We build survey aircraft to order, about 40 a year, mostly one at a time for single customers.
We need a twin-boom pusher drone that carries a camera over coast and desert, where there is no runway.

1. Payload: a down-looking camera of up to 3 kg. Its body is 120 × 104 × 76 mm, and its lens, 40 mm across with 28 mm of clear glass, reaches 79 mm below the base. It needs a clear view of 50° straight down.
2. Two hours in the air on one filling or charge.
3. Safe at 45 m/s and at 3.8 g.
4. Take-off mass no more than 42 kg; span no more than 4 m.
5. It leaves from our catapult, which reaches 22 m/s in 4 m. The trolley pushes with two 12 mm cross pins, 380 mm apart.
6. It lands on sand or firm ground at a sink rate of 1.5 m/s without damage.
7. It travels in a van: no packed piece longer than 2.0 m or wider than 1.1 m. Two people put it together in 30 minutes with hand keys.
8. It lives outdoors in dust and light rain, with the airframe anywhere from −15 to 60 °C.
9. One failed battery must not cost us control. Loss of control power must cut the drive to the propeller. Batteries charge in place.
10. Build cost no more than €15,000 without the camera; tooling no more than €20,000 in all.
11. We are a light-fabrication shop with three people on the bench. We have no room for moulding composites, and no budget for steel moulds.

# The design

**What the flight asks for**

I carry every load at 38 kg, with full tank and payload. The mass budget is 29.7 kg dry, 3.3 kg of fuel and 2 kg of reserve, which makes 35 kg. The other 3 kg cover what plastic skins and a metal centre spar add.

- Launch: 22² / (2 × 4) = 60.5 m/s². 38 × 60.5 = 2,300 N, or 1,150 N on each hook.
- Gust: 38 × 9.81 × 3.8 = 1,417 N. I put 30% of it, 425 N, on each outer wing.
- Tail at 45 m/s: 1,240 Pa × 0.174 m² at a lift coefficient near 1 gives 220 N.
- Landing: ½ × 38 × 1.5² = 43 J.

The wing area is about 1.1 m². At 22 m/s it needs a lift coefficient of 373 / (296 × 1.1) = 1.15. That is high for a plain wing, so the section has 4% camber and each wing has two flaps.

**Four choices that shape the aircraft**

| Question | Option | Reckoning | Result |
|---|---|---|---|
| Power | Battery | 2 kW × 2 h at 200 Wh/kg = 20 kg of cells | Over half the aircraft |
| | Petrol | 2 kW × 2 h × 0.6 kg/kWh = 2.4 kg | Chosen, 4.5 l tank |
| Wing | One piece | 3.5 m long | Does not fit the van |
| | Centre section and two panels | 0.96 m wide; panels 1.57 m with joiners | Chosen |
| Skins | Printed | A 1.1 m wing skin needs several prints and joints | Too much bench time |
| | Formed sheet on routed tools | One forming and one trim per skin | Chosen |
| Landing | Fixed skid with 10 mm of give | 43 J / 0.010 m = 4.3 kN | Too hard on camera and frames |
| | Sprung skid | 65 mm at the sole | Chosen |

The 2 kW assumes a lift-to-drag ratio of 8 at 28 m/s and a propeller efficiency of 65%.

**Booms set by the propeller**

The engine is a 70 cm³ flat twin of 5 kW (6 N·m at 8,000 rpm), with a 580 mm propeller on its shaft. The booms stand 810 mm apart, which leaves 105 mm between blade tip and boom. Both booms use the same shells, so one set of forming tools serves both.

Each boom is a 40 × 1 mm aluminium tube inside a formed fairing. Half the tail load at 746 mm from the socket gives 110 × 0.746 = 82 N·m, and 82,000 / 1,165 mm³ = 70 MPa, against a yield near 240. The cross-bolt holes lie at the sides of the tube, near its neutral axis. Tube and socket carry the load; the printed pod round them is only a fairing.

**Getting the wing's moment across the body**

The main joiner is a 32 × 3 mm tube of 7075-T6. Its weakest section is the first screw hole, 40 mm inboard of the joint: 425 × 0.584 = 248 N·m over 1,400 mm³ is 177 MPa, against a yield near 500. A 20 mm tube with the same wall would reach 650 MPa there. The tapped hole roughly triples the stress at its edge, so the joiner's life in gusts is still to be worked out.

In the wing, the joiner is bonded into an ash block on the spar web. Outboard of the block, two 6 × 4 mm carbon caps take over at about 130 MPa, where such strip bears some 1,000. In the body, each joiner slides into a honed sleeve. Three aluminium rings hold the sleeve, and are tenoned through two 2 mm aluminium plates that run from root to root. The innermost ring reaches down and carries the jaw for the catapult's pin, so the launch load goes straight into the centre spar.

**Skid, camera and ground**

Two runners swing on one pivot and a gas and oil strut holds them down. The mean force is 43 J / 0.065 m + 373 N = 1.03 kN. I allow 1.63 kN for the damper's uneven curve, 815 N a runner. The strut then sees 1,630 × 340 / 285 = 1,945 N, against its 2.5 kN rating. A runner's highest bending stress is about 19 MPa.

The camera stands on four rubber mounts behind the end of the nose runner, which stays outside the 50° view. Its tray slot leaves the lens 8 mm to swing aft at launch.

**Materials and processes for 40 a year**

| Pieces | Material | Process | What it asks of the shape |
|---|---|---|---|
| Body, wing, boom and tail skins | ASA, 2.5 and 1.5 mm | Vacuum-formed, routed | Halves that lift off the tool |
| Cowl, scoop | PC, 2 mm | Vacuum-formed, routed | As above; PC for the engine's heat |
| Control surfaces, servo frames, hatch lands | ASA | Filament printing | Pieces that fit the printer; the deck land is in two |
| Frames, webs, wooden ribs | Birch plywood, 4 to 12 mm | Laser | Flat outlines with tabs and slots |
| Spar plates, sleeve rings, boom ribs, fin spars | 6061-T6 | Laser | Mortises with room for plate as rolled |
| Joiners; sleeves | 7075-T6; 6061-T6 | Ground; honed tube | 0.08 mm sliding fit |
| Runners; shoes | Phenolic laminate; HDPE | Routed | Shoes screw off when worn |
| Propeller | Beech | Routed | Flat hub, 30 mm thick |

**Torque at each hinge**

Every surface has its own servo, rated at 3 N·m and 4 N·m at peak. Need is pressure × span × chord² × a hinge coefficient of 0.3, or 0.45 for the flaps at 30°.

| Axis | Need at the hinge, 45 m/s | Available, rated |
|---|---|---|
| Elevator | 1,240 × 0.73 × 0.067² × 0.3 = 1.2 N·m | 3 × 34/25 = 4.1 N·m |
| Inner flap | 1,240 × 0.33 × 0.069² × 0.45 = 0.9 N·m | 3 N·m |
| Outer flap | 1,240 × 0.39 × 0.056² × 0.45 = 0.7 N·m | 3 N·m |
| Rudder | 1,240 × 0.29 × 0.070² × 0.3 = 0.5 N·m | 3 N·m |
| Aileron | 1,240 × 0.36 × 0.043² × 0.3 = 0.25 N·m | 3 N·m |

The hinges are 2 mm stainless wires in aluminium tongues. A wire draws out to change a surface.

**Power, leads and hoses**

Two 21 Ah packs feed the servos through separate diodes. One alone lasts 21 / 6 = 3.5 h at 6 A. They sit in the dome, where they balance engine and tail. A third pack feeds the ignition through a key and a cut-out relay; a fourth feeds the camera. All four charge through one socket. Engine, servos, autopilot, camera, radios, strut and tank are bought.

If one flight pack fails, the other carries the servos' whole peak of 20 A, twice what a 10 A fuse is made for. Each flight pack therefore has a fuse and protection board for 25 A. Its switch passes 20 A, and its XT30 plug 30 A for a moment.

Each flight pack also has a switch and key of its own. Such a switch stays on unless its key input is shorted, so with one switch for both packs a chafed key lead could bring 38 kg down on someone. The second switch stands on the aerial tray, under the deck hatch, and its key sits in the right flank beside it.

Each wing has one plug at its root and each boom one near its socket. The left boom also carries the elevator's lead. Fuel hoses stay in a closed bay, apart from the feed, which crosses the spar through its own hole.

**Building and opening it**

Frames, spar, keel with the skid's strut, ribs and sleeves go into the lower shell. Tank, trays and looms follow, then the upper shell closes the body. Lower hatches, skids, engine, booms, tailplane, wings, batteries, dome, upper hatches and cowl go on in that order.

In the field, four wing screws, four boom bolts and four tailplane screws hold the large pieces. The tank lifts out through a 278 × 166 mm opening under the deck hatch, once the avionics tray that closes it is off. The cowl overlaps that hatch, so its eight screws come out first.

**Check against the brief**

| Need | Verdict |
|---|---|
| 3 kg camera, 50° view | View not yet sure: at rest it clears the 40 mm port by 0.7 mm a side, but play in the screw holes can take 0.9 mm. Port and window must grow by 2 mm; runner outside it. 3 kg on the rubber mounts to be tested |
| Two hours | To be tested; 2.4 kg reckoned, 3.3 kg carried |
| 45 m/s, 3.8 g | Joiner, caps, boom tubes and servos hold by calculation; joiner's life in gusts to be worked out, whole airframe to be load-tested |
| 42 kg, 4 m | 38 kg estimated, to be weighed; span met at 3.5 m |
| Catapult | Pins don't fit yet: the hooks lean 3.5° with the wing, so a pin needs 12 + 10 × tan 3.5° = 12.6 mm, and the 12.5 mm jaw must open to 13 mm. Launch load on the hooks and climb-away at 22 m/s to be tested |
| Landing at 1.5 m/s | To be drop-tested, nose first too, as the nose runner has no spring; strut at 1.95 of 2.5 kN |
| Van | Met: longest piece 1.77 m of 2.0 m, widest 0.96 m of 1.1 m |
| 30 minutes | To be tested |
| Dust and rain | To be tested; seams are taped |
| −15 to 60 °C | Surfaces have room to grow up to 70 °C. Wing skins not yet fit for 60 °C: they need closer ribs or a warmer cure, then a test |
| One battery, drive cut-off, charging | Charging met: one socket has a pair of pins for each pack, at 3 A. Cut-off to be tested. One pack alone to be tested at the servos' peak of 20 A, with the power board's inlet and diode; fuse and protection board are for 25 A |
| Cost | Neither build nor tooling is costed; both need quotes before release. Formed skins, laser-cut frames and shared boom shells serve it |
| Shop | No composite or steel moulds: met, with sheet formed on routed tools. Bench hours for 40 a year to be worked out |

Weak spots that stay open:

- The wings are bonded at 40 °C, so their skins are taut below that and may ripple above it. For the brief's 60 °C they need closer ribs or a warmer cure, and an epoxy that stays strong there.
- The lens hangs 3 mm above its glass. That is meant for sand and firm ground; a heavy camera landing on paving needs more. If the buyer counts paving as firm ground, which we have still to ask, the mounts must be stiffer.
- On the ground, the aircraft leans on a wing tip past 5° of bank. It needs runners set wider or rub shoes on the tips; the model has neither.

design.py (build123d, millimetres) builds the pieces and their assembly, and ends with product, the parts list, where each made piece names the folder of its shop programs. Its other words: bodies: what moves as one, the first standing still; joins: how the copies of a body hold; joints: a tree, each at 0 in the pose drawn; stops: copies that meet at the end of a range; loops: pins that close a linkage; order: each copy with the way it comes from, and how far; show: about six seconds of the product at work; yearly: how many are made in a year; spec: the ratings, loads, sizes and flows of such a product; drives: what moves each axis; tools: tool points with their payload; balances: it walks, flies, swims or balances; harnesses: wires and cables with their ends, holds and runs, cut to length. Part 1 of 5:

FILE: design.py
"""Twin-boom pusher drone on skids. x runs aft from the tip of the dome, y to the right wing, z up from the skid soles."""

import math
from bisect import bisect
from dataclasses import dataclass
from functools import cache, partial

from build123d import *


UP, DOWN = 1, -1
LEFT, RIGHT = -1, 1
BOND = 0.15  # epoxy line between a skin and what it lies on
FILM, DECK_FILM = 0.13, 0.2  # primer and paint under a screw's head; the deck hatch is filled too
FAR = 700  # reach of a through cut

# ---- Nose
NOSE_R, NOSE_Z, DOME_LENGTH, DOME_WALL = 105, 252, 292, 1.5
DOME_DRAFT = 1.1
LAP_LENGTH, LAP_WALL, DOME_SCREWS = 22, 8, 6
PROBE_OUT, PROBE_D, PROBE_WALL, PROBE_LENGTH = 180, 6, 1.5, 410
BARB, STATIC_PORT_AT = 12, (325, 101)  # hose barb on the probe; a static port in each side of the nose
HOLDER_D, HOLDER_OUT, HOLDER_SHANK_D, HOLDER_IN, HOLDER_SCREW_AT = 13, 76, 10, 20, 12
STUB_X, STUB_D, STUB_LENGTH = 180, 11, 24  # drain under the dome

# ---- Body
BODY_WALL, BODY_END = 2.5, 1476
ROOT_Y, ROOT_Z, ROOT_LE, ROOT_CHORD = 480, 317, 1091, 341  # the wing joint
STRAKE_SWEEP, TRAIL_SWEEP, STUB_RISE, APEX = 0.77, 0.1, 0.105, 70  # mm per mm of span; rounding at the centre line
WING_THICK, WING_CAMBER = 0.16, 0.04  # NACA 4416
FOREBODY = [  # x, half width, chine, top, keel, roundness of the chine
    (252, 105, 252, 357, 147, 1), (292, 105, 252, 357, 147, 1), (400, 110, 268, 357, 150, 0.45), (550, 116, 272, 353, 152, 0.35),
    (660, 121, 274, 349, 147, 0.35), (710, 123, 275, 348, 128, 0.4), (770, 126, 277, 349, 86, 0.5), (860, 130, 282, 353, 38, 0.6)]
AFTBODY = [  # x, spine above the wing, belly below it, half width of the belly
    (710, 16, 113, 100), (770, 17, 155, 104), (835, 18, 197, 108), (880, 13, 204, 110), (950, 4, 200, 112), (1055, 0, 189, 112),
    (1160, 0, 175, 110), (1270, 0, 143, 104), (1380, 0, 62, 92), (1450, 0, 0, 84), (1520, 0, 0, 84)]
BLEND_FROM, BLEND_TO = 720, 860  # the forebody turns into the centre section
HATCHES = {  # x from, x to, y from, y to, shell
    "Front": (328, 552, -76, 76, UP), "Receiver": (582, 662, -38, 38, UP), "Deck": (700, 1160, -103.4, 103.4, UP), "Centre": (945, 1128, -68, 68, UP),
    "Side": (1238, 1368, -356, -194, UP), "Camera": (470, 550, -98, 98, DOWN), "Belly": (1025, 1105, -96, 96, DOWN)}
HATCH_GAP, HATCH_CORNER, LAND_OUT, LAND_IN, LAND_THICK = 1.6, 5.2, 10, 14, 7.5
DECK_FLARE, DECK_LAND_JOINT = 0.036, 930  # the deck hatch widens aft, and carries the centre hatch; tank and avionics tray lift out through it
DECK_SCREWS, DECK_REAR_SCREW_Y = (742, 804, 866, 1008), 66
INSERT_HOLE, INSERT_LENGTH = 5.6, 6  # for an M4 heat-set insert with a knurl of 6.3
WHIP_AT, WHIP_HEIGHT = (1242, -391), 242
SWITCH_D, PANEL_UNITS = 12, {"Ignition switch": (1005, 200), "Master key": (404, 96), "Second key": (732, 110), "Charge socket": (362, 97)}  # flush in the lower shell
ROD_AERIAL_X, ROD_AERIAL_D, ROD_AERIAL_END, AERIAL_BASE = 699, 20, 10, 6
SMA = 6.35  # 1/4-36 UNS
TAPE, TAPE_LIFT, TAPE_WIDTH, NARROW_TAPE = 0.3, 0.1, 34, 24
STRIPS = {  # single lengths of tape on the body: x from, x to, y from, y to, shell
    "deck": (728, 880, 92, 111, UP), "strake": (896, 1068, 162, 190, UP), "chine": (538, 565, -113, -89, UP),
    "flank": (890, 1056, 119, 130, DOWN), "strut bay": (1134, 1162, 66, 107, DOWN), "keel": (1163, 1250, 60, 82, DOWN)}
DOME_TABS, DOME_TAB_LENGTH = (42, 124), 46  # degrees from the top, down the left side

# ---- Inner structure
PLY, THIN_PLY, THICK_PLY = 6, 4, 12
JOINER_X, JOINER_Z, JOINER_D, JOINER_WALL, JOINER_IN = 1202, 11, 32, 3, 300
PIN_X, PIN_Z, PIN_D, PIN_WALL, PIN_IN, PIN_OUT = 1318, 10, 12, 2, 100, 62
SLEEVE_D, PIN_SLEEVE_D, SLIDING_FIT, LEAD_IN = 35, 15, 0.08, 0.4  # ground joiners in honed sleeves
WING_SCREWS = (-40, -158)  # along the joiner from the wing joint; both its walls are tapped in one pass
NOSE_FRAME_X, BATTERY_FRAME_X, JOINT_FRAME_X, TANK_FRAME_X = DOME_LENGTH + PLY / 2, 445, 680, 850
SPAR_PLATE, SPAR_GAP, SPAR_PLATE_FOOT = 2, SLEEVE_D + 0.2, 228  # two aluminium plates carry the wing's moment from root to root
SPAR_PLATE_X = [JOINER_X + side * (SPAR_GAP + SPAR_PLATE) / 2 for side in (-1, 1)]
SPAR_FRAME_X = [JOINER_X + side * ((SPAR_GAP + PLY) / 2 + SPAR_PLATE) for side in (-1, 1)]
RING, RING_HEIGHT, RING_TENON = 10, 43, 30  # rings hold each sleeve, and are tenoned through plates and frames
RING_MORTISE, RIB_MORTISE, RING_SCREW_HOLE = RING + 0.6, PLY + 0.4, 5.8  # they take rolled plate at its thickest, and epoxy fills the rest
HOOK_AT, HOOK_DROP, HOOK_JAW = RING / 2 + 1 - JOINER_IN, 58, 12.5  # the innermost ring takes the 12 mm pin of a catapult's trolley
FIREWALL_X, FIREWALL_HALF, PYLON_HALF, PYLON_FOOT_HALF, PYLON_STEP, PYLON_TOP = 1340, 168, 54, 84, 356, 448
DOUBLER, DOUBLER_FOOT = 2, 326  # aluminium on both faces of the pylon
INNER_RIB_Y = FIREWALL_HALF + PLY / 2 + 0.1
LONGERON, RAIL_Y, RAIL_TOP, CHINE_RAIL_Y, CHINE_RAIL_TOP = 12, 50, 225, 89, 267
GASKET_FREE, GASKET = 1, 0.8
TRAYS = {  # x from, x to, y and top of the longerons under it
    "Nose": (86, 256, RAIL_Y, RAIL_TOP), "Battery": (300, 440, RAIL_Y, RAIL_TOP), "Camera": (450, 675, RAIL_Y, RAIL_TOP),
    "Aerial": (685, 775, RAIL_Y, RAIL_TOP), "Avionics": (868, 1170, CHINE_RAIL_Y, CHINE_RAIL_TOP + GASKET)}
TRAY_SCREW_IN, LID_SCREWS = 14, (882, 966, 1050, 1134)  # the avionics tray is the lid of the fuel bay
LOOM_X = 1256  # the wing looms run outboard here

# ---- Wings, fins and tailplane
SKIN, DIHEDRAL, JOINT_GAP, WING_SEAM = 1.5, 3.5, 0.1, 0.5
WING_SKIN_END, TIP_SPIGOT = 1102, 12
WING_TIP = [(WING_SKIN_END, 0, 1), (1180, 0, 1), (1205, 4, 0.97), (1230, 15, 0.9), (1252, 38, 0.8), (1272, 84, 0.55)]  # span, set-back of the leading edge, thickness
SPAR_X, SPAR_SWEEP, SPAR_END, CAP_THICK, CAP_LENGTH = 1225, 0.064, 1088, 4, 1080
NOSE_RIBS, REAR_RIBS, RIB_TAB, SPAR_TAB = (150, JOINER_IN + PLY / 2 + 0.2, 620, 940), (59, 230, 556, 940), 8, 16
BLOCK_WIDTH, BLOCK_HEIGHT, BLOCK_BEVEL = 60, 40, (21, 7)  # the joiner is bonded into this block, and the block to the spar
NOSE_LAP = 0.03  # of the chord; glass tape inside the leading edge's seam
BOOM_Y, BOOM_Z, BOOM_START, BOOM_END = 405, 270, 1490, 2460
BOOM_FRONT_R, BOOM_R, BOOM_TAPER_END, BOOM_CAP = 31, 26, 2100, 90
BOOM_TUBE_D, BOOM_TUBE_WALL, SOCKET_DEPTH, BOOM_TUBE_END = 40, 1, 180, 2345
BOOM_RINGS, BOOM_BOLTS, BOOM_BOLT_SEAT, BOOM_WIRE_X = (1496, 1800, 2120, 2335), (1345, 1465), 21.8, 2222
SOCKET_D, SOCKET_LENGTH, SOCKET_FIT, POD_SLIDE = 45, 176, 0.15, 75  # the pod goes on from below, and slides forward
BOLT_GUIDE_D, BOLT_GUIDE_WALL, BOLT_GUIDE_LENGTH = 7, 0.8, BOOM_TUBE_D - 0.7
POD = [  # x, half width, bottom, top, fullness of the top
    (1130, 8, 285, 305, 2), (1170, 20, 262, 320, 2.5), (1230, 28, 245, 326, 3), (1300, 31, 239, 326, 3),
    (1400, 31, 239, 322, 3), (1445, 31, 239, 311, 2.4), (1490, 31, 239, 301, 2)]
POD_WIRE = (1285, 389.5, 16)  # x, y, diameter
FIN_HEIGHT, FIN_FLARE, FIN_INSERT = 340, 48, 10  # above the boom's axis
FIN_SPAR_X, FIN_SPAR_SWEEP, FIN_RIB_AT, FIN_TENON, FIN_TIES = 2200, 0.11, 200, 10, (130, 175)
TAIL_LE, TAIL_CHORD, TAIL_Z, TAIL_THICK, TAIL_HALF = 2198, 208, 635, 0.14, 367
TAIL_SPAR_X, TAIL_SPAR_D, TAIL_SPAR_WALL, TAIL_SPAR_HALF = 2232, 16, 1, 395
TAIL_RIBS, TAIL_SCREWS, TAIL_WIRE_X = (-364, -180, 180, 364), (2214, 2314), 2268
TAIL_BUSH_D, TAIL_BUSH_FLANGE, TAIL_SEAT = 8, 12, 2  # metal from each screw's head down to the fin insert

# ---- Hinges and linkages
HINGE_WIRE, HINGE_BORE, WIRE_WAY, TONGUE, TONGUE_EYE, KNUCKLE, WIRE_GROOVE = 2, 2.05, 2.4, 3, 7, 10, 4
TONGUE_PLAY, GROWTH = 0.3, 0.004  # beside each tongue; mm per mm by which a surface has outgrown its panel at 70 C
WIRE_PLAY, WIRE_STOP_SEAT, WIRE_STOP = 0.2, 6, 9.5  # at each end of a hinge wire; a screw in each tail corner stops the elevator's
SURFACE_WALL, SURFACE_SPAR, HORN_RIB = 1.1, 5.6, 24  # the control surfaces are hollow
COVE, WEB_AHEAD = 6, 18  # the skins end, and the rear web stands, this far ahead of the hinge
ARM, HORN, ELEVATOR_HORN, HORN_THICK, LINK, THROTTLE_LINK = 25, 25, 34, 3, 70, 140
BALL_WIDTH, LINK_THREAD_AT, LINK_SHANK = 7, 10, 17
SERVO_HOLES = [(x, y) for x in (-14, 34) for y in (-5, 5)]  # standard servo: 48 x 10
SERVO_DEPTH, SERVO_ARM_Z = 27, 15  # case bottom and arm, from the underside of the lugs
COVER, BAY, BAY_ROOM = (-94, -26, -56, 18), (-96, -24, -61, 23), (-90, -30, -46, 8)  # from the foot of the horn
COVER_SCREWS = [(x, y) for x in (-87, -33) for y in (-51, 13)]
COVER_PAD, SERVO_CLEAR = 4.5, 10.2  # a cover is this thick over its bay, where the servo leaves room
ELEVATOR_UP, THROTTLE_SWING = 10, 75
ELEVATOR_DOWEL = Vector(34, 0, 0)  # joins the halves

# ---- Engine
THRUST_Z, ENGINE_X, CYLINDER_X, HUB_X = 402, 1395, 1450, 1545
ENGINE_BOLTS = [(y, z) for y in (-40, 40) for z in (-35, 35)]  # 4 M6 on 80 x 70
SHIELD, ISOLATOR, ISOLATOR_D, STANDOFF_D, STANDOFF_SPIGOT_D = 0.4, 6, 18, 18, 10
ISOLATOR_FREE, ISOLATOR_NECK_D = 7, 13  # the standoff's spigot sets the squeeze
LOCK_WASHER = 1.8
STANDOFF_SPIGOT = 2 * (ISOLATOR + DOUBLER) + THICK_PLY + SHIELD
STANDOFF_BODY = ENGINE_X - FIREWALL_X - THICK_PLY / 2 - DOUBLER - SHIELD - ISOLATOR
CARB_X, CARB_Z, THROTTLE_Z, THROTTLE_PITCH = 1430, 434, 450, 10
EXHAUST_Y, EXHAUST_FACE, HEADER, HEADER_BOLTS = 64, 370, (44, 40, 26), (-15, 15)
PIPE_D, PIPE_BORE, PIPE_LENGTH, PIPE_SPIGOT_D, PIPE_SPIGOT = 23, 17, 40, 20, 10
BAFFLE_Y, BAFFLE_WIDTH, BAFFLE_REACH, BAFFLE_FOOT, BAFFLE_THICK, BAFFLE_BEND = 68, 28, 62, 20, 1, 1.5
BAFFLE_HOLES = [(y, -13) for y in (-7, 7)]
PROP_R, PROP_THICK, PROP_ANGLE, PROP_PILOT, PROP_CIRCLE, PROP_BOLTS = 290, 30, 32, 10, 29, 4
BLADE = [  # radius, width, thickness, slope of the chord, how much of an aerofoil
    (0, 58, 44, 0, 0), (18, 56, 43, 0, 0), (45, 40, 23, 0.3, 0.3), (80, 42, 13, 0.5, 0.8), (130, 48, 9.5, 0.44, 1),
    (200, 43, 6.5, 0.29, 1), (260, 31, 4.5, 0.22, 1), (290, 22, 3.5, 0.2, 1)]
CRUSH_D, CRUSH_THICK = 44, 5
COWL_WALL, COWL_FRONT, COWL_END, COWL_FLANGE, COWL_FLANGE_END = 2, 1028, 1480, 18, 1440
COWL_SEAT = COWL_WALL + DECK_FILM  # top of the flange above the body
COWL = [(1000, 98, 393), (1120, 104, 426), (1228, 110, 453), (1330, 115, 463), (1410, 118, 462), (1500, 118, 458)]  # x, half width at the foot, top
COWL_PLAN = [(COWL_FRONT, 116), (COWL_FLANGE_END, 135), (COWL_FLANGE_END, 112), (1408, 104), (1408, 60), (1446, 54), (COWL_END, 36), (COWL_END, 31), (1256, 31)]
COWL_WINDOW, COWL_SCREWS = (1336, 1378, 66, 86, 9), (1050, JOINER_X, 1290, 1385)
SCOOP = [(1230, 44, 492), (1305, 52, 517), (1387, 55, 523), (1455, 52, 504), (1504, 41, 467), (1532, 24, 432)]  # x, half width, top
SCOOP_FOOT, SCOOP_SKIRT, SCOOP_WINDOW = 423, 1494, (1358, 490, 22, 30)  # the skirt begins 14 behind the cooling fins

# ---- Skids
RUNNER, RUNNER_CORNER, SHOE, SHOE_LENGTH, SHOE_PITCH = 20, 2.5, 5, 110, 80
SKID_PIVOT, STRUT_FOOT, SKID_SWING = (875, 22), (1160, 21), (-3, 8)
STRUT_LENGTH, STRUT_SAG, STRUT_BUMP = 115, 40, 15  # between its bolts as the aircraft stands; travel out from there, and in
BRACKET, BRACKET_BOLT_Y, BRACKET_BOLTS = 30, 24, (19, 50)  # angles tie the strut's fork to keel and spar
FORK_WIDTH, FORK_EAR, FORK_DEPTH, FORK_BRIDGE = 20, 5, 12, 8  # it straddles both angles, and holds the skid against drift
LUG, LUG_WIDTH, LUG_BOLTS, BUSH_D, BUSH_LENGTH = 4, 22, (38, 62), 10, 21
SKID_SOLE, NOSE_SOLE = 1215, 346  # middles of the shoes; the heel is 12 degrees behind the centre of gravity
SKID_OUTLINE = [(864, 13), (864, 31), (930, 31), (1100, 29), (1140, 36), (1185, 36), (1300, 33), (1300, 22), (1276, 5), (1104, 5)]
NOSE_RUNNER_OUTLINE = [(225, 38), (229, 44), (276, 30), (291, 30), (315, 38), (377, 38), (412, 22), (412, 11), (404, 5), (280, 5)]
LEG, LEG_BOLTS, LEG_FOOT_BOLTS = 6, [(x, z) for x in (320, 418) for z in (172, 197)], [(336, 26), (356, 26)]
LEG_OUTLINE = [(306, 208), (334, 208), (334, 142), (352, 100), (404, 142), (404, 208), (432, 208), (432, 138), (372, 84),
               (366, 50), (366, 16), (326, 16), (326, 56), (306, 136)]  # its foot

# ---- Fuel and electrics
TANK_X, TANK_Z, TANK, TANK_CORNER, TANK_NECK_X, TANK_STRAPS = 1000, 104, (230, 150, 150), 22, -75, (980, 1044)
TANK_STEP, TANK_NECK = (78, 20), 10  # the neck stands on a sunk shoulder, so that its hoses stay under the lid
TANK_VENT = Vector(-52, -44, 142)  # mouth of the barb in its crown
TANK_STOP, TANK_PLAY = 56, 3  # the keel rises ahead of the tank and behind it
PICKUP_DROP, PICKUP_BEND, PICKUP_REACH, PICKUP_TOP = 114, 100, 160, 16  # its weight lies at the back of the tank's floor
STRAP, STRAP_WIDTH = 1.2, 16
BATTERY, BATTERY_X, BATTERY_Y = (38, 38, 70), 366, 19
FLIGHT_PACK, FLIGHT_PACK_X, FLIGHT_PACK_Y = (114, 38, 70), 171, 30  # in the dome, where they balance engine and tail
UNITS = {  # tray, x, y, length, width, height; each unscrews from above through a hatch, the airspeed sensor with an angled key
    "Airspeed sensor": ("Battery", 322, 0, 24, 30, 30), "Master switch": ("Battery", 412, -22, 36, 34, 26),
    "Second switch": ("Aerial", 740, -22, 36, 34, 26),
    "Video transmitter": ("Battery", 416, 22, 44, 40, 24), "Camera": ("Camera", 512, 0, 120, 104, 76),
    "Satellite receiver": ("Camera", 622, 0, 40, 40, 16), "Command radio": (None, 1305, -256, 50, 70, 22)}
UNIT_FOOT, ANCHOR = 2, 7  # under a unit's screw; height of an anchor nut
LENS_X, LENS_D, LENS_GLASS, LENS_LENGTH, LENS_PORT = 510, 40, 28, 79, 40
WINDOW_D, WINDOW_THICK, WINDOW_Z, CAMERA_FEET = 44, 2, 157, (-9, (56, 72))
BOARD_X, BOARD, BOARD_HOLES, BOARD_SPACER = 1012, (96, 100, 1.6), (86, 90), 10
AUTOPILOT_X, AUTOPILOT, AUTOPILOT_HOLES = 1105, (50, 76, 20), (36, 60)
DAMPER, DAMPER_D, DAMPER_THREAD = 12, 10, 4.8
CAMERA_DAMPER_D, CAMERA_SCREW, CAMERA_FOOT, CAMERA_SWAY = 15, 4, 4, 5  # the catapult swings the camera aft on its dampers
IGNITION_AT, IGNITION = (1272, 382), (64, 36, 22)
GROMMETS, GROMMET_D = {"loom": (1250, -56), "hose": (1296, -62)}, 16  # from the body into the cowl
NIPPLES, NIPPLE_IN = {"vent": (1075, -122), "fill": (1105, -122)}, 14  # under the left strake
BAY_DRAIN, FEED_HOLE = (896, 38), (-24, 240)  # x, y in the belly; y, z in the front spar frame
TIE_MOUNT, WING_TIES, FRAME_WINDOW, SPAR_SILL = 4, (140, 255, 440, 590), 76, 256
CHANNELS = ["left inner flap", "left outer flap", "left aileron", "left rudder", "elevator", "throttle",
            "right rudder", "right aileron", "right outer flap", "right inner flap"]
LOOM_SOCKETS = {"J4": (8, CHANNELS[:5]), "J5": (6, CHANNELS[6:]), "J6": (3, CHANNELS[5:6])}  # Micro-Fit on the power board: pins in a row, servos
X, Y, Z = Vector(1, 0, 0), Vector(0, 1, 0), Vector(0, 0, 1)
SOCKETS = {  # of the bought units: plug, mouth, way out, way of the row
    "Servo case": {"lead": ("JST XH 3", (10, 0, -SERVO_DEPTH), -Z, X)},
    "Battery": {"out": ("XT30", (14, 0, BATTERY[2]), Z, Y), "charge": ("JST XH 2", (-13.5, 0, BATTERY[2]), Z, Y)},
    "Flight battery": {"out": ("XT30", (44, 13.5, FLIGHT_PACK[2]), Z, X), "charge": ("JST XH 2", (44, -13.5, FLIGHT_PACK[2]), Z, X)},
    "Master switch": {"camera": ("JST XH 4", (5, -8, 26), Z, X), "key": ("JST GH 2", (-8, 8, 26), Z, X)},
    "Second switch": {"key": ("JST GH 2", (-8, 8, 26), Z, X)},
    "Airspeed sensor": {"data": ("JST GH 4", (-4, 7, 30), Z, X)},
    "Camera": {"supply": ("XT30", (-60, -30, 62), -X, Y), "video": ("JST GH 4", (-60, 6, 56), -X, Y), "control": ("JST GH 3", (-36, 52, 58), Y, X)},
    "Satellite receiver": {"data": ("JST GH 6", (0, 13, 16), Z, X)},
    "Video transmitter": {"video": ("JST GH 4", (12, -8, 24), Z, Y), "aerial": ("SMA", (-10, 8, 30), Z, X)},
    "Command radio": {"data": ("JST GH 4", (-25, -8, 11), -X, Y), "aerial": ("SMA", (-4, -41, 11), -Y, X)},
    "Autopilot": {"servos": ("JST GH 12", (-17, -4, 20), Z, Y), "supply": ("JST GH 6", (-17, 20, 20), Z, Y),
                  "sensors": ("JST GH 10", (4, 30, 20), Z, X), "radio": ("JST GH 4", (4, -30, 20), Z, X), "camera": ("JST GH 3", (4, 18, 20), Z, X)},
    "Ignition box": {"supply": ("JST XH 2", (-14, 6, 22), Z, X), "timing": ("JST XH 3", (16, 10, 22), Z, X)}}


# ======== Lines of the airframe

def faired(rows, x):
    """The other columns of rows at x, on a smooth curve that never overshoots them."""
    x = min(max(x, rows[0][0]), rows[-1][0])
    k = min(bisect([row[0] for row in rows], x) - 1, len(rows) - 2)
    step = rows[k + 1][0] - rows[k][0]
    t, values = (x - rows[k][0]) / step, []
    for i in range(1, len(rows[0])):
        a, b, c = ((rows[j + 1][i] - rows[j][i]) / (rows[j + 1][0] - rows[j][0]) for j in (max(k - 1, 0), k, min(k + 1, len(rows) - 2)))
        start, end = (2 * p * q / (p + q) if p * q > 0 else 0 for p, q in ((a, b), (b, c)))
        values.append(rows[k][i] + step * t * (b * t * (3 - 2 * t) + start * (1 - t) ** 2 + end * t * (t - 1)))
    return values


def larger(a, b, blend):
    """The larger of two sizes, with the corner between them rounded."""
    return max(a, b) + max(blend - abs(a - b), 0) ** 3 / (6 * blend ** 2)


def spread(start, end, steps):
    return [start + (end - start) * k / steps for k in range(steps + 1)]


def aerofoil(along, chord, side, thick, camber, edge):
    """Height of a NACA four-digit section over its chord line; the trailing edge is 2 x edge thick."""
    f = max(along / chord, 0)
    half = 5 * thick * (0.2969 * math.sqrt(f) - 0.126 * f - 0.3516 * f ** 2 + 0.2843 * f ** 3 - 0.1036 * f ** 4)
    mean = camber * (1 - ((f - 0.4) / (0.4 if f < 0.4 else 0.6)) ** 2)
    return chord * (mean + side * half) + side * edge * f


def stub_plan(y):
    """Leading edge, chord and height of the centre section at y."""
    out = math.hypot(y, APEX) - math.hypot(ROOT_Y, APEX)
    return ROOT_LE + STRAKE_SWEEP * out, larger(ROOT_CHORD - (STRAKE_SWEEP + TRAIL_SWEEP) * out, 200, 100), ROOT_Z + STUB_RISE * out


def strake_half(x):
    return math.sqrt(max(math.hypot(ROOT_Y, APEX) + (x - ROOT_LE) / STRAKE_SWEEP, APEX) ** 2 - APEX ** 2)


@cache
def body_row(x):
    chine_half, *fore = faired(FOREBODY, x)
    return larger(chine_half, strake_half(x), 90), *fore, *faired(AFTBODY, x)


def body_height(x, y, side):
    """Height of the body's upper or lower outside."""
    half, chine, top, keel, roundness, spine, belly, belly_half = body_row(x)
    across = min(abs(y) / half, 1)
    arch = chine + ((top if side == UP else keel) - chine) * (roundness * math.sqrt(1 - across ** 2) + (1 - roundness) * (1 - across ** 4))
    wing_x = larger(x, 850, 50)
    lead, chord, level = stub_plan(across * strake_half(wing_x))
    ridge = spine * math.exp(-(y / 90) ** 4) if side == UP else -belly * math.exp(-(y / belly_half) ** 6)
    wing = level + aerofoil(wing_x - lead, chord, side, WING_THICK, WING_CAMBER, BODY_WALL) + ridge * (1 - across ** 8)
    t = min(max((x - BLEND_FROM) / (BLEND_TO - BLEND_FROM), 0), 1)
    return arch + (wing - arch) * t * t * (3 - 2 * t) + side * BOND / 2


def body_line(side, x, s):
    """Section of a body shell at x, from its left rim (s = -1) to its right (s = 1)."""
    half, wave = body_row(x)[0], math.sin(s * math.pi / 2)
    middle = -larger(-half, -150, 60)
    y = middle * wave + (half - middle) * wave ** 15
    return y, body_height(x, y, side)


def body_s(x, y):
    """Where y lies on the section at x."""
    low, high = -1, 1
    for _ in range(30):
        s = (low + high) / 2
        low, high = (s, high) if body_line(UP, x, s)[0] < y else (low, s)
    return s


def cowl_line(x, s):
    """Section of the cowl: an arch to s = 0.8, which runs out into a flange that lies on the body."""
    half, top = faired(COWL, x)
    t = min(abs(s) / 0.8, 1)
    poles = [(0, 1), (0.35, 1), (0.8, 1), (0.82, 0.45), (0.8, 0), (0.89, 0), (1, 0)]
    across, rise = (sum(math.comb(6, k) * t ** k * (1 - t) ** (6 - k) * pole[i] for k, pole in enumerate(poles)) for i in (0, 1))
    y = math.copysign(half * across + COWL_FLANGE * max(abs(s) - 0.8, 0) / 0.2, s)
    seat = body_height(x, y, UP) + COWL_SEAT / normal(partial(body_height, side=UP), x, y, UP).Z
    return y, seat + (top - seat) * rise


def scoop_line(x, s):
    half, top = faired(SCOOP, x)
    return half * math.sin(s * math.pi / 2), SCOOP_FOOT - 8 + (top - SCOOP_FOOT + 8) * math.cos(s * math.pi / 2)


def normal(height, x, y, side):
    step = 0.01
    return Vector(height(x - step, y) - height(x + step, y), height(x, y - step) - height(x, y + step), 2 * step).normalized() * side


def on_skin(height, x, y, side, depth=0.0):
    """A place square to a skin, depth under its outside, with z pointing out."""
    out = normal(height, x, y, side)
    return Plane(Vector(x, y, height(x, y)) - out * depth, x_dir=Vector(0, side, 0).cross(out), z_dir=out).location


def on_body(x, y, side=UP, depth=0.0):
    return on_skin(partial(body_height, side=side), x, y, side, depth)


def inside(line, station, spots, side, depth, thick=0.0):
    """Points of a section that lie depth under the skin; a plate of that thickness clears it on both faces."""
    points = []
    for s in spots:
        here, before, after = (complex(*line(station, v)) for v in (s, max(s - 1e-3, spots[0]), min(s + 1e-3, spots[-1])))
        out = 1j * side * (after - before) / abs(after - before)
        lean = ((complex(*line(station + 0.5, s)) - complex(*line(station - 0.5, s))) / out).real
        point = here - out * (depth * math.hypot(1, lean) + thick / 2 * abs(lean))
        points.append((point.real, point.imag))
    return points


def outline(plane, *runs):
    """A face bounded by runs of points: a spline through each run, and a straight line on to the next."""
    runs = [[plane.from_local_coords(point) for point in run] for run in runs]
    edges = []
    for run, following in zip(runs, runs[1:] + runs[:1]):
        if len(run) > 1:
            edges.append(Edge.make_spline(run, parameters=list(range(len(run)))))
        if (run[-1] - following[0]).length > 1e-4:
            edges.append(Edge.make_line(run[-1], following[0]))
    return Face(Wire(edges))


def oval(plane, points):
    return Face(Wire([Edge.make_spline([plane.from_local_coords(p) for p in points], periodic=True, parameters=list(range(len(points) + 1)))]))


def polygon(points, radius=0.0, plane=Plane.XY):
    face = outline(plane, *([point] for point in points))
    return face.fillet_2d(radius, face.vertices()) if radius else face


def window(u0, u1, v0, v1, radius=0.0, plane=Plane.XY, grow=0.0):
    return polygon([(u0 - grow, v0 - grow), (u1 + grow, v0 - grow), (u1 + grow, v1 + grow), (u0 - grow, v1 + grow)], radius, plane)


def disc(u, v, d, plane=Plane.XY):
    return Face(Wire.make_circle(d / 2, Plane(plane.from_local_coords((u, v)), plane.x_dir, plane.z_dir)))


def across_x(x):
    return Plane.YZ.offset(x)


def across_y(y):
    return Plane.XZ.offset(-y)


def layer(line, stations, spots, side, outer, inner, plane=across_x):
    """Sections of the layer between two depths under a skin."""
    return [outline(plane(a), inside(line, a, spots, side, outer), inside(line, a, spots, side, inner)[::-1]) for a in stations]


def filled(line, stations, spots, side, depth, base):
    """Sections of all that lies between a skin and the height base."""
    runs = [inside(line, x, spots, side, depth) for x in stations]
    return [outline(across_x(x), run, [(run[-1][0], base)], [(run[0][0], base)]) for x, run in zip(stations, runs)]


def cut_through(*faces):
    """Cuts the piece being built right through these faces."""
    add([Solid.extrude(face.translate(face.normal_at() * -FAR), face.normal_at() * 2 * FAR) for face in faces], mode=Mode.SUBTRACT)


def trim_to(face):
    """Trims the piece being built to this outline."""
    add(Solid.extrude(face.translate(face.normal_at() * -FAR), face.normal_at() * 2 * FAR), mode=Mode.INTERSECT)


def bore(places, d, depth, above=3.0):
    """Holes in the piece being built, down the z axis of each place."""
    add([Solid.make_cylinder(d / 2, depth + above, Plane(place).offset(-depth)) for place in places], mode=Mode.SUBTRACT)


def facing(point, way, x_dir=None):
    return Plane(point, x_dir=x_dir, z_dir=way).location


def plate(face, thick, *openings):
    """A flat piece, centred on the plane of its outline."""
    with BuildPart() as piece:
        extrude(face.translate(face.normal_at() * -thick / 2), thick)
        if openings:
            cut_through(*openings)
    return piece.part


def tube(d, wall, length, holes=()):
    """A length of tube along z; holes: (z, diameter, direction) through one wall."""
    with BuildPart() as piece:
        with BuildSketch():
            Circle(d / 2)
            Circle(d / 2 - wall, mode=Mode.SUBTRACT)
        extrude(amount=length)
        for z, size, way in holes:
            bore([facing(Vector(0, 0, z) + Vector(way) * d / 2, way)], size, d / 2)
    return piece.part


def turned(*profile):
    """A round piece about z from its (radius, z) corners."""
    with BuildPart() as piece:
        revolve(polygon(profile, plane=Plane.XZ), Axis.Z)
    return piece.part


def ground_tube(d, bore_d, length, holes=(), inside_fit=False):
    """A tube along z with a lead-in at both ends of its fitting face; holes: (z, diameter) across both walls."""
    outer, inner = d / 2, bore_d / 2
    fit, other, ease = (inner, outer, LEAD_IN) if inside_fit else (outer, inner, -LEAD_IN)
    with BuildPart() as piece:
        add(turned((other, 0), (fit + ease, 0), (fit, 4 * LEAD_IN), (fit, length - 4 * LEAD_IN), (fit + ease, length), (other, length)))
        for z, size in holes:
            bore([facing((outer, 0, z), X)], size, d + 1)
    return piece.part


def left_hand(right_piece):
    with BuildPart() as piece:
        add(right_piece)
        mirror(about=Plane.XZ, mode=Mode.REPLACE)
    return piece.part


def about(place, shape):
    """The piece with its origin at this place."""
    with BuildPart() as piece:
        with Locations(place.inverse()):
            add(shape)
    return piece.part


@dataclass(frozen=True)
class Datum:
    """Three directions at a point; left-handed where a mechanism is the mirror image of another."""
    origin: Vector
    x: Vector
    y: Vector
    z: Vector

    def way(self, x, y, z):
        return self.x * x + self.y * y + self.z * z

    def at(self, x, y, z):
        return self.origin + self.way(x, y, z)

    def place(self, location=Location()):
        """Where a piece lies that is symmetric about its own XZ plane."""
        plane = Plane(location)
        return facing(self.at(*plane.origin), self.way(*plane.z_dir), self.way(*plane.x_dir))

    def carry(self, other):
        return Datum(self.at(*other.origin), self.way(*other.x), self.way(*other.y), self.way(*other.z))

    def pitched(self, degrees):
        c, s = math.cos(math.radians(degrees)), math.sin(math.radians(degrees))
        return Datum(self.origin, self.way(c, 0, -s), self.y, self.way(s, 0, c))

    def plan(self, x0, x1, y0, y1, radius=0.0, grow=0.0):
        corners = [self.at(x, y, 0) for x, y in ((x0 - grow, y0 - grow), (x1 + grow, y0 - grow), (x1 + grow, y1 + grow), (x0 - grow, y1 + grow))]
        return polygon([(p.X, p.Y) for p in corners], radius)


@dataclass(frozen=True)
class Panel:
    """A straight-tapered flying surface: x aft, y along its span, z through it. Lines are (x at y = 0, sweep)."""
    lead: tuple
    trail: tuple
    hinge: tuple
    thick: float
    camber: float
    span: tuple
    tongues: tuple
    blunt: float = SKIN + 0.1  # half the thickness of the trailing edge

    def edge(self, y):
        return self.lead[0] + self.lead[1] * y

    def chord(self, y):
        return self.trail[0] + self.trail[1] * y - self.edge(y)

    def hinge_x(self, y):
        return self.hinge[0] + self.hinge[1] * y

    def height(self, x, y, side):
        return aerofoil(x - self.edge(y), self.chord(y), side, self.thick, self.camber, self.blunt)

    def line(self, side, y, s):
        x = self.edge(y) + self.chord(y) * s * s
        return x, self.height(x, y, side)

    def spots(self, y, x0=None, x1=None):
        return spread(*(end if x is None else math.sqrt((x - self.edge(y)) / self.chord(y)) for end, x in ((0, x0), (1, x1))), 18)

    def section(self, y, depth=0.0):
        upper, lower = (inside(partial(self.line, side), y, self.spots(y), side, depth) for side in (UP, DOWN))
        return outline(across_y(y), upper[::-1] + lower[1:])

    def core(self, depth):
        return Solid.make_loft([self.section(y, depth).outer_wire() for y in self.span], ruled=True)

    def hinge_point(self, y):
        x = self.hinge_x(y)
        heights = [sum(self.height(self.hinge_x(end), end, side) for side in (UP, DOWN)) / 2 for end in self.span]
        return Vector(x, y, heights[0] + (heights[1] - heights[0]) * (y - self.span[0]) / (self.span[1] - self.span[0]))

    def hinge_datum(self, y):
        along = (self.hinge_point(y + 1) - self.hinge_point(y)).normalized()
        aft = along.cross(Vector(0, 0, 1)).normalized()
        return Datum(self.hinge_point(y), aft, along, aft.cross(along))

    def web_line(self):
        return self.hinge[0] - WEB_AHEAD, self.hinge[1]

    def cove(self, y0, y1):
        """What the skins leave free for the control surfaces."""
        return self.hinge_datum(0).plan(-COVE, 200, y0, y1, 3.2)


@dataclass(frozen=True)
class Control:
    """A control surface with its servo."""
    panel: Panel
    span: tuple
    held_at: float  # the surface grows and shrinks from this station
    horn_at: float
    pitch: float = 0  # of the line from the hinge to the servo's shaft
    horn_side: int = DOWN
    cover_side: int = UP
    shaft_way: int = 1
    horn: float = HORN

    def seat(self):
        """Origin of the surface, and of the frame and cover of its servo."""
        return self.panel.hinge_datum(self.horn_at).place()

    def datum(self):
        """At the foot of the horn: x aft, y along the servo's shaft, the horn toward -z."""
        d = self.panel.hinge_datum(self.horn_at)
        return Datum(d.origin, d.x, d.y * self.shaft_way, d.z * -self.horn_side).pitched(self.pitch)

    def cover_screws(self):
        height = partial(self.panel.height, side=self.cover_side)
        return [on_skin(height, p.X, p.Y, self.cover_side) for p in (self.datum().at(x, y, 0) for x, y in COVER_SCREWS)]

    def arm_slot(self):
        return self.datum().plan(-LINK - 17, -LINK + 17, -3.5, 3.5, 3.2)

    def openings(self, side):
        if side == self.cover_side:
            return [self.datum().plan(*COVER, 4.5, grow=0.5)]
        return [self.arm_slot()] if side == self.horn_side else []


def tongue_room(y, held_at):
    """Half the gap that a surface leaves for the tongue at y."""
    return round(TONGUE / 2 + TONGUE_PLAY + GROWTH * abs(y - held_at), 1)


def end_at_tongue(k, held_at):
    """Where a surface ends beside the wing's k-th tongue."""
    y = WING.tongues[k]
    return y + math.copysign(tongue_room(y, held_at), held_at - y)


WING = Panel((ROOT_LE, 0.146), (ROOT_LE + ROOT_CHORD, -0.014), (1357, 0.021), WING_THICK, WING_CAMBER, (0, WING_SKIN_END), (20, 180, 336, 536, 736, 918, 1072))
FIN = Panel((2134, 0.188), (TAIL_LE + TAIL_CHORD, 0), (2326, 0.054), 0.13, 0, (10, FIN_HEIGHT), (80, 190, 315), SKIN + 0.2)
TAIL = Panel((TAIL_LE, 0), (TAIL_LE + TAIL_CHORD, 0), (2339, 0), TAIL_THICK, 0, (JOINT_GAP - TAIL_HALF, TAIL_HALF - JOINT_GAP), (-340, -110, 110, 340))
INNER_HELD, OUTER_HELD, AILERON_HELD = (WING.tongues[k] for k in (0, 3, 5))
INNER_FLAP = Control(WING, (2, end_at_tongue(2, INNER_HELD)), INNER_HELD, 126, pitch=-2)
OUTER_FLAP = Control(WING, (end_at_tongue(2, OUTER_HELD), end_at_tongue(4, OUTER_HELD)), OUTER_HELD, 352, pitch=0.2)
AILERON = Control(WING, (end_at_tongue(4, AILERON_HELD), WING_SKIN_END - 2), AILERON_HELD, 748, pitch=2.7)
RUDDER = Control(FIN, (44, 337), FIN.tongues[0], 57, cover_side=DOWN, shaft_way=-1)
ELEVATOR = Control(TAIL, (0, TAIL_HALF - 2), 0, 0, horn_side=UP, cover_side=DOWN, horn=ELEVATOR_HORN)
WING_CONTROLS = {"inner flap": INNER_FLAP, "outer flap": OUTER_FLAP, "aileron": AILERON}

HAND = {side: Datum(Vector(), X, Y * side, Z) for side in (LEFT, RIGHT)}
WING_ROOT = Datum(Vector(0, ROOT_Y, ROOT_Z), X, Y.rotate(Axis.X, DIHEDRAL), Z.rotate(Axis.X, DIHEDRAL))
THROTTLE = Datum(Vector(CARB_X, PLY / 2 + SERVO_ARM_Z, THROTTLE_Z), X, Y, -Z).pitched(THROTTLE_PITCH)
BODY_STATIONS, BODY_SPOTS = spread(DOME_LENGTH - 20, BODY_END + 16, 61), spread(-1, 1, 64)
COWL_STATIONS, COWL_SPOTS = spread(COWL[0][0], COWL[-1][0], 20), spread(-1, 1, 50)


# ======== Body skins

def hatch_flare(name):
    return DECK_FLARE * (name == "Deck")


def hatch_plan(name, radius=0.0, gap=0.0):
    x0, x1, y0, y1, _ = HATCHES[name]
    wider = hatch_flare(name) * (x1 - x0)
    return polygon([(x0 + gap, y0 + gap), (x1 - gap, y0 - wider + gap), (x1 - gap, y1 + wider - gap), (x0 + gap, y1 - gap)], radius)


def hatch_screws(name):
    x0, x1, y0, y1, side = HATCHES[name]
    inset = LAND_IN / 2 + 0.5
    if name == "Deck":
        spots = [(x, y1 + DECK_FLARE * (x - x0) - inset + 1) for x in DECK_SCREWS] + [(x1 - inset, DECK_REAR_SCREW_Y)]
        return [on_body(x, hand * y) for x, y in spots for hand in HAND]
    across = (y0 + inset, y1 - inset) if side == UP else (y0 / 2, y1 / 2)
    return [on_body(x, y, side) for x in spread(x0 + inset, x1 - inset, 2 if x1 - x0 > 220 else 1) for y in across]


def cowl_screws():
    """The first pair goes through the deck hatch into its land."""
    return [on_body(x, side * (faired(COWL, x)[0] + COWL_FLANGE / 2 - 1)) for x in COWL_SCREWS for side in (LEFT, RIGHT)]


def body_layer(x0, x1, y0, y1, side, outer, inner, beyond, flare=0.0):
    """Sections of a layer of the body over this rectangle, and so far beyond it along the skin."""
    sections = []
    for x in spread(x0 - beyond, x1 + beyond, max(round((x1 - x0) / 18), 4)):
        ends = [y0 - flare * (x - x0), y1 + flare * (x - x0)]
        for _ in range(8):
            ends = [y + way * beyond / 8 * abs(normal(partial(body_height, side=side), x, y, side).Z) for y, way in zip(ends, HAND)]
        sections += layer(partial(body_line, side), [x], spread(*(body_s(x, y) for y in ends), 32), side, outer, inner)
    return sections


def body_plan(side):
    """A shell ends at the trailing edge, and just short of each wing."""
    trailing = [(sum(stub_plan(y)[:2]), y) for y in spread(-ROOT_Y - 20, ROOT_Y + 20, 24)]
    depth = BODY_WALL * (side == DOWN)
    joint = [WING_ROOT.at(x, -WING_SEAM, z) for x, z in inside(partial(WING.line, side), 0, spread(0.08, 1.02, 20), side, depth)]
    right = [*([(x, ROOT_Y - WING_SEAM)] for x in (0, ROOT_LE + depth)), [(point.X, point.Y) for point in joint], [(BOOM_END, ROOT_Y)]]
    between = outline(Plane.XY, *right, *([(x, -y) for x, y in reversed(run)] for run in reversed(right)))
    return (outline(Plane.XY, trailing, [(DOME_LENGTH, ROOT_Y + 20)], [(DOME_LENGTH, -ROOT_Y - 20)]) & between).face()


def body_openings(side):
    """What the router cuts out of a body shell, in plan."""
    faces = [hatch_plan(name, HATCH_CORNER) for name, row in HATCHES.items() if row[-1] == side and name != "Centre"]
    if side == UP:
        x0, x1, half, web = FIREWALL_X - THICK_PLY / 2 - DOUBLER - 1, FIREWALL_X + THICK_PLY / 2 + DOUBLER + 1, PYLON_FOOT_HALF + 2, PLY / 2 + 1
        slot = [(SPAR_FRAME_X[1] + 1, web), (x0, web), (x0, half), (x1, half)]
        faces.append(polygon(slot + [(x, -y) for x, y in reversed(slot)], 3.2))
        return faces + [disc(JOINER_X, hand * WING_ROOT.at(0, y, 45).Y, 11) for y in WING_SCREWS for hand in HAND]
    faces += [window(x - 17, x + 17, -4, 4, 3.2) for x, _ in LEG_BOLTS[::2]]
    faces += [window(SKID_PIVOT[0] - 13, SKID_PIVOT[0] + 13, -12, 12, 3.2), window(STRUT_FOOT[0] - 17, STRUT_FOOT[0] + 16, -16, 16, 12)]
    hook = WING_ROOT.at(JOINER_X, HOOK_AT, JOINER_Z - HOOK_DROP).Y
    faces += [window(*SPAR_PLATE_X, hand * hook - 8, hand * hook + 8, 3.2, grow=0.5) for hand in HAND]
    faces += [window(SPAR_FRAME_X[1], BOOM_START, hand * BOOM_Y - 3.4, hand * BOOM_Y + 3.4, 3.2) for hand in HAND]
    return faces + [disc(POD_WIRE[0], hand * POD_WIRE[1], POD_WIRE[2]) for hand in HAND] + [disc(ROD_AERIAL_X, 0, ROD_AERIAL_D + 2)]


def static_ports():
    return [on_body(STATIC_PORT_AT[0], hand * STATIC_PORT_AT[1], DOWN) for hand in HAND]


def body_holes(side):
    """Holes that are drilled square to a body shell: place and diameter."""
    if side == DOWN:
        spots = [*NIPPLES.values(), *((BAY_DRAIN[0], hand * BAY_DRAIN[1]) for hand in HAND)]
        return [*((on_body(*spot, DOWN), 6.5) for spot in spots), *((place, 6.5) for place in static_ports()),
                *((on_body(*spot, DOWN), SWITCH_D + 0.5) for spot in PANEL_UNITS.values())]
    return [(place, 4.5) for place in cowl_screws()[2:]] + [(on_body(*WHIP_AT), 6.7), *((on_body(*spot), GROMMET_D) for spot in GROMMETS.values())]


def body_shell(side):
    with BuildPart() as shell:
        loft(layer(partial(body_line, side), BODY_STATIONS, BODY_SPOTS, side, 0, BODY_WALL))
        trim_to(body_plan(side))
        cut_through(*body_openings(side))
        for d in {d for _, d in body_holes(side)}:
            bore([place for place, size in body_holes(side) if size == d], d, 2 * BODY_WALL)
    return shell.part


def make_upper_shell():
    return body_shell(UP)


def make_lower_shell():
    return body_shell(DOWN)


def hatch(name):
    *box, side = HATCHES[name]
    with BuildPart() as piece:
        loft(body_layer(*box, side, 0, BODY_WALL, 10, hatch_flare(name)))
        trim_to(hatch_plan(name, gap=HATCH_GAP))
        bore(hatch_screws(name), 4.5, 2 * BODY_WALL)
        if name == "Camera":
            bore([on_body(LENS_X, 0, DOWN)], LENS_PORT, 12)
        if name == "Deck":
            cut_through(hatch_plan("Centre", HATCH_CORNER))
            bore(cowl_screws()[:2], 4.5, 2 * BODY_WALL)
    return piece.part


def land_inserts(name):
    return hatch_screws(name) + cowl_screws()[:2] * (name == "Deck")


@cache
def land(name):
    """The ledge that a hatch lies on, bonded under the rim of its opening."""
    *box, side = HATCHES[name]
    with BuildPart() as piece:
        loft(body_layer(*box, side, BODY_WALL + 0.1, BODY_WALL + LAND_THICK, LAND_OUT, hatch_flare(name)))
        loft(body_layer(*box, side, 0, BODY_WALL + LAND_THICK + 2, -LAND_IN, hatch_flare(name)), mode=Mode.SUBTRACT)
        bore(land_inserts(name), INSERT_HOLE, 2 * LAND_THICK)
    return piece.part


def deck_land(way):
    with BuildPart() as half:  # in two halves, to fit the printer
        add(land("Deck"))
        split(bisect_by=Plane(X * (DECK_LAND_JOINT + way * JOINT_GAP / 2), z_dir=X * way))
    return half.part


def make_front_hatch():
    return hatch("Front")


def make_receiver_hatch():
    return hatch("Receiver")


def make_centre_hatch():
    return hatch("Centre")


def make_deck_hatch():
    return hatch("Deck")


def make_side_hatch():
    return hatch("Side")


def make_camera_hatch():
    return hatch("Camera")


def make_belly_hatch():
    return hatch("Belly")


def make_front_land():
    return land("Front")


def make_receiver_land():
    return land("Receiver")


def make_centre_land():
    return land("Centre")


def make_side_land():
    return land("Side")


def make_camera_land():
    return land("Camera")


def make_belly_land():
    return land("Belly")


def make_front_deck_land():
    return deck_land(-1)


def make_rear_deck_land():
    return deck_land(1)


def make_window_bezel():
    """Seats the flat glass on the curved camera hatch"""
    rim, top = WINDOW_D / 2 + 2.5, WINDOW_Z + WINDOW_THICK
    with BuildPart() as bezel:
        with Locations((LENS_X, 0, 0)):
            add(turned((LENS_PORT / 2, top - 6), (rim, top - 6), (rim, top), (WINDOW_D / 2 + 0.2, top), (WINDOW_D / 2 + 0.2, WINDOW_Z), (LENS_PORT / 2, WINDOW_Z)))
        loft(body_layer(LENS_X - 30, LENS_X + 30, -30, 30, DOWN, -5, BODY_WALL + 0.1, 0), mode=Mode.SUBTRACT)
    return bezel.part


def dome_screws():
    """About the axis of the nose."""
    ways = [Z.rotate(Axis.X, 360 * k / DOME_SCREWS) for k in range(DOME_SCREWS)]
    return [facing(X * (DOME_LENGTH - LAP_LENGTH / 2) + way * dome_radius(DOME_LENGTH - LAP_LENGTH / 2 + 4), way, X) for way in ways]


def dome_radius(x):
    return NOSE_R - (DOME_LENGTH - x) * math.tan(math.radians(DOME_DRAFT))


def dome_body(depth, end):
    """All that lies depth under the outside of the dome: a ball that runs into a slight cone."""
    draft = math.radians(DOME_DRAFT)
    ball = dome_radius(0) * math.cos(draft) / (1 - math.sin(draft))
    with BuildPart() as body:
        with BuildSketch(Plane.XZ):
            with BuildLine():
                crown = CenterArc((ball, 0), ball - depth, 180, 90 - DOME_DRAFT)
                Polyline(crown @ 1, (end, depth - dome_radius(end)), (end, 0), crown @ 0)
            make_face()
        revolve(axis=Axis.X)
    return body.part


def dome_holes():
    return [(facing((0, 0, 0), -X), HOLDER_SHANK_D + 0.2), (facing((STUB_X, 0, -dome_radius(STUB_X)), -Z), STUB_D - 2.8), *((place, 4.5) for place in dome_screws())]


def make_nose_dome():
    with BuildPart() as dome:
        add(dome_body(0, DOME_LENGTH - 0.2))
        add(dome_body(DOME_WALL, DOME_LENGTH), mode=Mode.SUBTRACT)
        for place, d in dome_holes():
            bore([place], d, 2 * DOME_WALL)
    return dome.part


def make_probe_boss():
    with BuildPart() as boss:
        add(dome_body(DOME_WALL + 0.1, DOME_LENGTH))
        split(bisect_by=across_x(HOLDER_IN), keep=Keep.BOTTOM)
        trim_to(disc(0, 0, 3 * HOLDER_SHANK_D, Plane.YZ))
        cut_through(disc(0, 0, HOLDER_SHANK_D + 0.3, Plane.YZ))
    return boss.part


def make_lap_ring():
    front, inner = DOME_LENGTH - LAP_LENGTH, NOSE_R - DOME_WALL - LAP_WALL
    small, large = (dome_radius(x) - DOME_WALL - 0.15 for x in (front, DOME_LENGTH))
    with BuildPart() as ring:
        revolve(polygon([(front, inner), (front, small - 1), (front + 1, small), (DOME_LENGTH - JOINT_GAP, large), (DOME_LENGTH - JOINT_GAP, inner)]), Axis.X)
        bore(dome_screws(), INSERT_HOLE, 2 * LAP_WALL)
    return ring.part

def make_drain_stub():
    return turned((2, -STUB_LENGTH), (STUB_D / 2 - 1, -STUB_LENGTH), (STUB_D / 2, 1 - STUB_LENGTH), (STUB_D / 2, 0), (STUB_D / 2 - 1.5, 0), (STUB_D / 2 - 1.5, DOME_WALL), (2, DOME_WALL))


def make_probe_holder():
    hole = PROBE_D / 2 + 0.05
    with BuildPart() as holder:
        add(turned((hole, -HOLDER_OUT), (hole + 1, -HOLDER_OUT), (HOLDER_D / 2, 12 - HOLDER_OUT), (HOLDER_D / 2, 0), (HOLDER_SHANK_D / 2, 0),
                   (HOLDER_SHANK_D / 2, HOLDER_IN - 0.5), (HOLDER_SHANK_D / 2 - 0.5, HOLDER_IN), (hole, HOLDER_IN)))
        bore([facing((HOLDER_D / 2, 0, -HOLDER_SCREW_AT), X)], 3, HOLDER_D / 2)  # M3 set screw
    return holder.part


def make_probe_tube():
    return tube(PROBE_D, PROBE_WALL, PROBE_LENGTH)


def make_cowl():
    plan = polygon(COWL_PLAN + [(x, -y) for x, y in reversed(COWL_PLAN)])
    notches = [v for v in plan.vertices() if COWL_FRONT + 1 < v.X < COWL_FLANGE_END - 1]
    with BuildPart() as cowl:
        loft(layer(cowl_line, COWL_STATIONS, COWL_SPOTS, UP, 0, COWL_WALL))
        trim_to(plan.fillet_2d(10.5, notches))
        cut_through(window(*COWL_WINDOW))
        bore(cowl_screws(), 4.5, 2, above=2 * COWL_WALL)
    return cowl.part


def make_scoop():
    x, z, width, height = SCOOP_WINDOW
    with BuildPart() as seat:
        loft(filled(cowl_line, spread(SCOOP[0][0] - 10, SCOOP_SKIRT, 12), spread(-0.4, 0.4, 20), UP, -BOND, 350))
        fillet(seat.faces().sort_by(Axis.X)[-1].edges().sort_by(Axis.Z)[-1], 3.1)
    with BuildPart() as scoop:
        loft(layer(scoop_line, spread(SCOOP[0][0] + 1, SCOOP[-1][0] - 1, 60), spread(-1, 1, 16), UP, 0, COWL_WALL))
        split(bisect_by=Plane.XY.offset(SCOOP_FOOT))
        add(seat.part, mode=Mode.SUBTRACT)
        extrude(window(x - width / 2, x + width / 2, z - height / 2, z + height / 2, 6, across_y(10)), 60, dir=Y, mode=Mode.SUBTRACT)
    return scoop.part


def pod_section(x):
    half, bottom, top, full = faired(POD, x)
    points = []
    for k in range(24):
        s, c = math.sin(k * math.pi / 12), -math.cos(k * math.pi / 12)
        reach = 1 if c < 0 else (abs(s) ** full + c ** full) ** (-1 / full)
        points.append((BOOM_Y + half * reach * s, bottom + half + (half if c < 0 else top - bottom - half) * reach * c))
    return oval(across_x(x), points)


@cache
def make_right_boom_socket():
    """The pod that fairs the socket tube into the wing; it carries none of the tail's load."""
    def underside(x, y):
        return y, body_height(x, y, DOWN)

    trough = BOOM_START - SOCKET_DEPTH - POD_SLIDE - 1
    with BuildPart() as pod:
        loft([pod_section(x) for x in spread(POD[0][0], BOOM_START, 18)])
        loft(filled(underside, spread(POD[0][0] - 10, sum(stub_plan(BOOM_Y - BOOM_FRONT_R)[:2]) + 0.5, 14), spread(BOOM_Y - 40, BOOM_Y + 40, 6), DOWN, -BOND, 350), mode=Mode.SUBTRACT)
        bore([facing((BOOM_START, BOOM_Y, BOOM_Z), X)], SOCKET_D + 0.3, BOOM_START - trough)
        block(trough, trough + SOCKET_LENGTH + 2, BOOM_Y - SOCKET_D / 2 - 0.4, BOOM_Y + SOCKET_D / 2 + 0.4, BOOM_Z - 1, 350, mode=Mode.SUBTRACT)
        block(SPAR_FRAME_X[1] - POD_SLIDE, stub_rib_end(BOOM_Y) + 1, BOOM_Y - PLY, BOOM_Y + PLY, BOOM_Z + SOCKET_D / 2 - 2, 350, mode=Mode.SUBTRACT)  # for the rib and its welds
        bore([facing((x, BOOM_Y, BOOM_Z), Y) for x in BOOM_BOLTS], 16, 40, above=40)
    return pod.part


def make_left_boom_socket():
    return left_hand(make_right_boom_socket())


# ======== Wing, fin and tailplane skins

WING_COVE, RUDDER_COVE, TAIL_COVE = WING.cove(-20, WING_SKIN_END + 20), FIN.cove(RUDDER.span[0] - 2, FIN_HEIGHT + 50), TAIL.cove(-BOOM_Y, BOOM_Y)


def skin_openings(panel, side):
    return [face for control in (*WING_CONTROLS.values(), RUDDER, ELEVATOR) if control.panel == panel for face in control.openings(side)]


def panel_skin(panel, side, cove):
    with BuildPart() as skin:
        loft(layer(partial(panel.line, side), panel.span, spread(0, 1, 18), side, 0, SKIN, across_y), ruled=True)
        cut_through(cove, *skin_openings(panel, side))
        split(bisect_by=Plane(Z * side * BOND / 2, z_dir=Z * side))
    return skin.part


@cache
def make_right_upper_skin():
    return panel_skin(WING, UP, WING_COVE)


@cache
def make_right_lower_skin():
    return panel_skin(WING, DOWN, WING_COVE)


def make_left_upper_skin():
    return left_hand(make_right_upper_skin())


def make_left_lower_skin():
    return left_hand(make_right_lower_skin())


def tip_section(y):
    setback, thickness = faired(WING_TIP, y)
    chord = WING.chord(y) - setback
    return outline(across_y(y), [(WING.edge(y) + setback + chord * s * s, thickness * aerofoil(chord * s * s, chord, UP if s > 0 else DOWN, WING_THICK, WING_CAMBER, WING.blunt))
                                 for s in spread(1, -1, 36)])


@cache
def make_right_wing_tip():
    with BuildPart() as tip:
        loft([tip_section(y) for y in spread(WING_SKIN_END + JOINT_GAP, WING_TIP[-1][0], 17)])
        spigot = rib_outline(WING, WING_SKIN_END, 1, None, WING.hinge_x(WING_SKIN_END) - 2 * COVE, across_y(WING_SKIN_END - TIP_SPIGOT))
        extrude(spigot, TIP_SPIGOT + 1, dir=Y)
    return tip.part


def make_left_wing_tip():
    return left_hand(make_right_wing_tip())


def make_tail_upper_skin():
    return panel_skin(TAIL, UP, TAIL_COVE)


def make_tail_lower_skin():
    return panel_skin(TAIL, DOWN, TAIL_COVE)


def corner_section(s):
    """Where the tailplane turns down into the fin, about the point at which their chord planes cross."""
    x = TAIL_LE + TAIL_CHORD * s * s
    flat, upright = TAIL.height(x, 0, UP), FIN.height(x, FIN_HEIGHT, UP)
    inboard, foot = TAIL_HALF - BOOM_Y, BOOM_Z + FIN_HEIGHT - TAIL_Z
    bend = [(upright * math.sin(a), flat * math.cos(a)) for a in spread(0, math.pi / 2, 6)]
    return outline(across_x(x), bend, *([point] for point in ((upright, foot), (-upright, foot), (-upright, -flat), (inboard, -flat), (inboard, flat))))


@cache
def make_right_tail_corner():
    inboard, foot = TAIL_HALF - BOOM_Y, BOOM_Z + FIN_HEIGHT - TAIL_Z
    with BuildPart() as corner:
        loft([corner_section(s) for s in spread(0.04, 1, 20)])
        bore([facing((TAIL_SPAR_X, inboard, 0), -Y)], TAIL_SPAR_D + 0.3, TAIL_SPAR_HALF - TAIL_HALF + 0.5)
        bore([Pos(x, 0, 0) for x in TAIL_SCREWS], TAIL_BUSH_D + 0.3, 40)
        bore([Pos(x, 0, 0) for x in TAIL_SCREWS], TAIL_BUSH_FLANGE + 0.5, 0, above=20)
        bore([facing((TAIL.hinge[0], inboard, 0), -Y)], WIRE_WAY, 60)
        bore([facing((TAIL.hinge[0], WIRE_STOP_SEAT, 0), Y)], 6, 0, above=10)
        extrude(window(TAIL_WIRE_X - 9, TAIL_WIRE_X + 9, -8, 8, 3, across_y(inboard)), 7 - inboard, dir=Y, mode=Mode.SUBTRACT)  # cable way
        bore([facing((TAIL_WIRE_X, 0, foot), -Z)], 13, -foot)
    return about(Pos(TAIL_LE, 0, 0), corner.part)


def make_left_tail_corner():
    return left_hand(make_right_tail_corner())


def make_tail_bush():
    length, shank, flange = TAIL_Z - BOOM_Z - FIN_HEIGHT, TAIL_BUSH_D / 2, TAIL_BUSH_FLANGE / 2
    return turned((2.65, -TAIL_SEAT), (flange, -TAIL_SEAT), (flange, 0), (shank, 0), (shank, length - 0.4), (shank - 0.4, length), (2.65, length))


def fin_line(y, s):
    """Section of the fin, which flares into the boom at its root."""
    flare = (max(FIN_FLARE - larger(y, 20, 14), 0) / 24) ** 3
    chord = FIN.chord(y) + 14 * flare
    return FIN.trail[0] - chord * (1 - s * s), aerofoil(chord * s * s, chord, UP, FIN.thick * (1 + 0.06 * flare), 0, FIN.blunt)
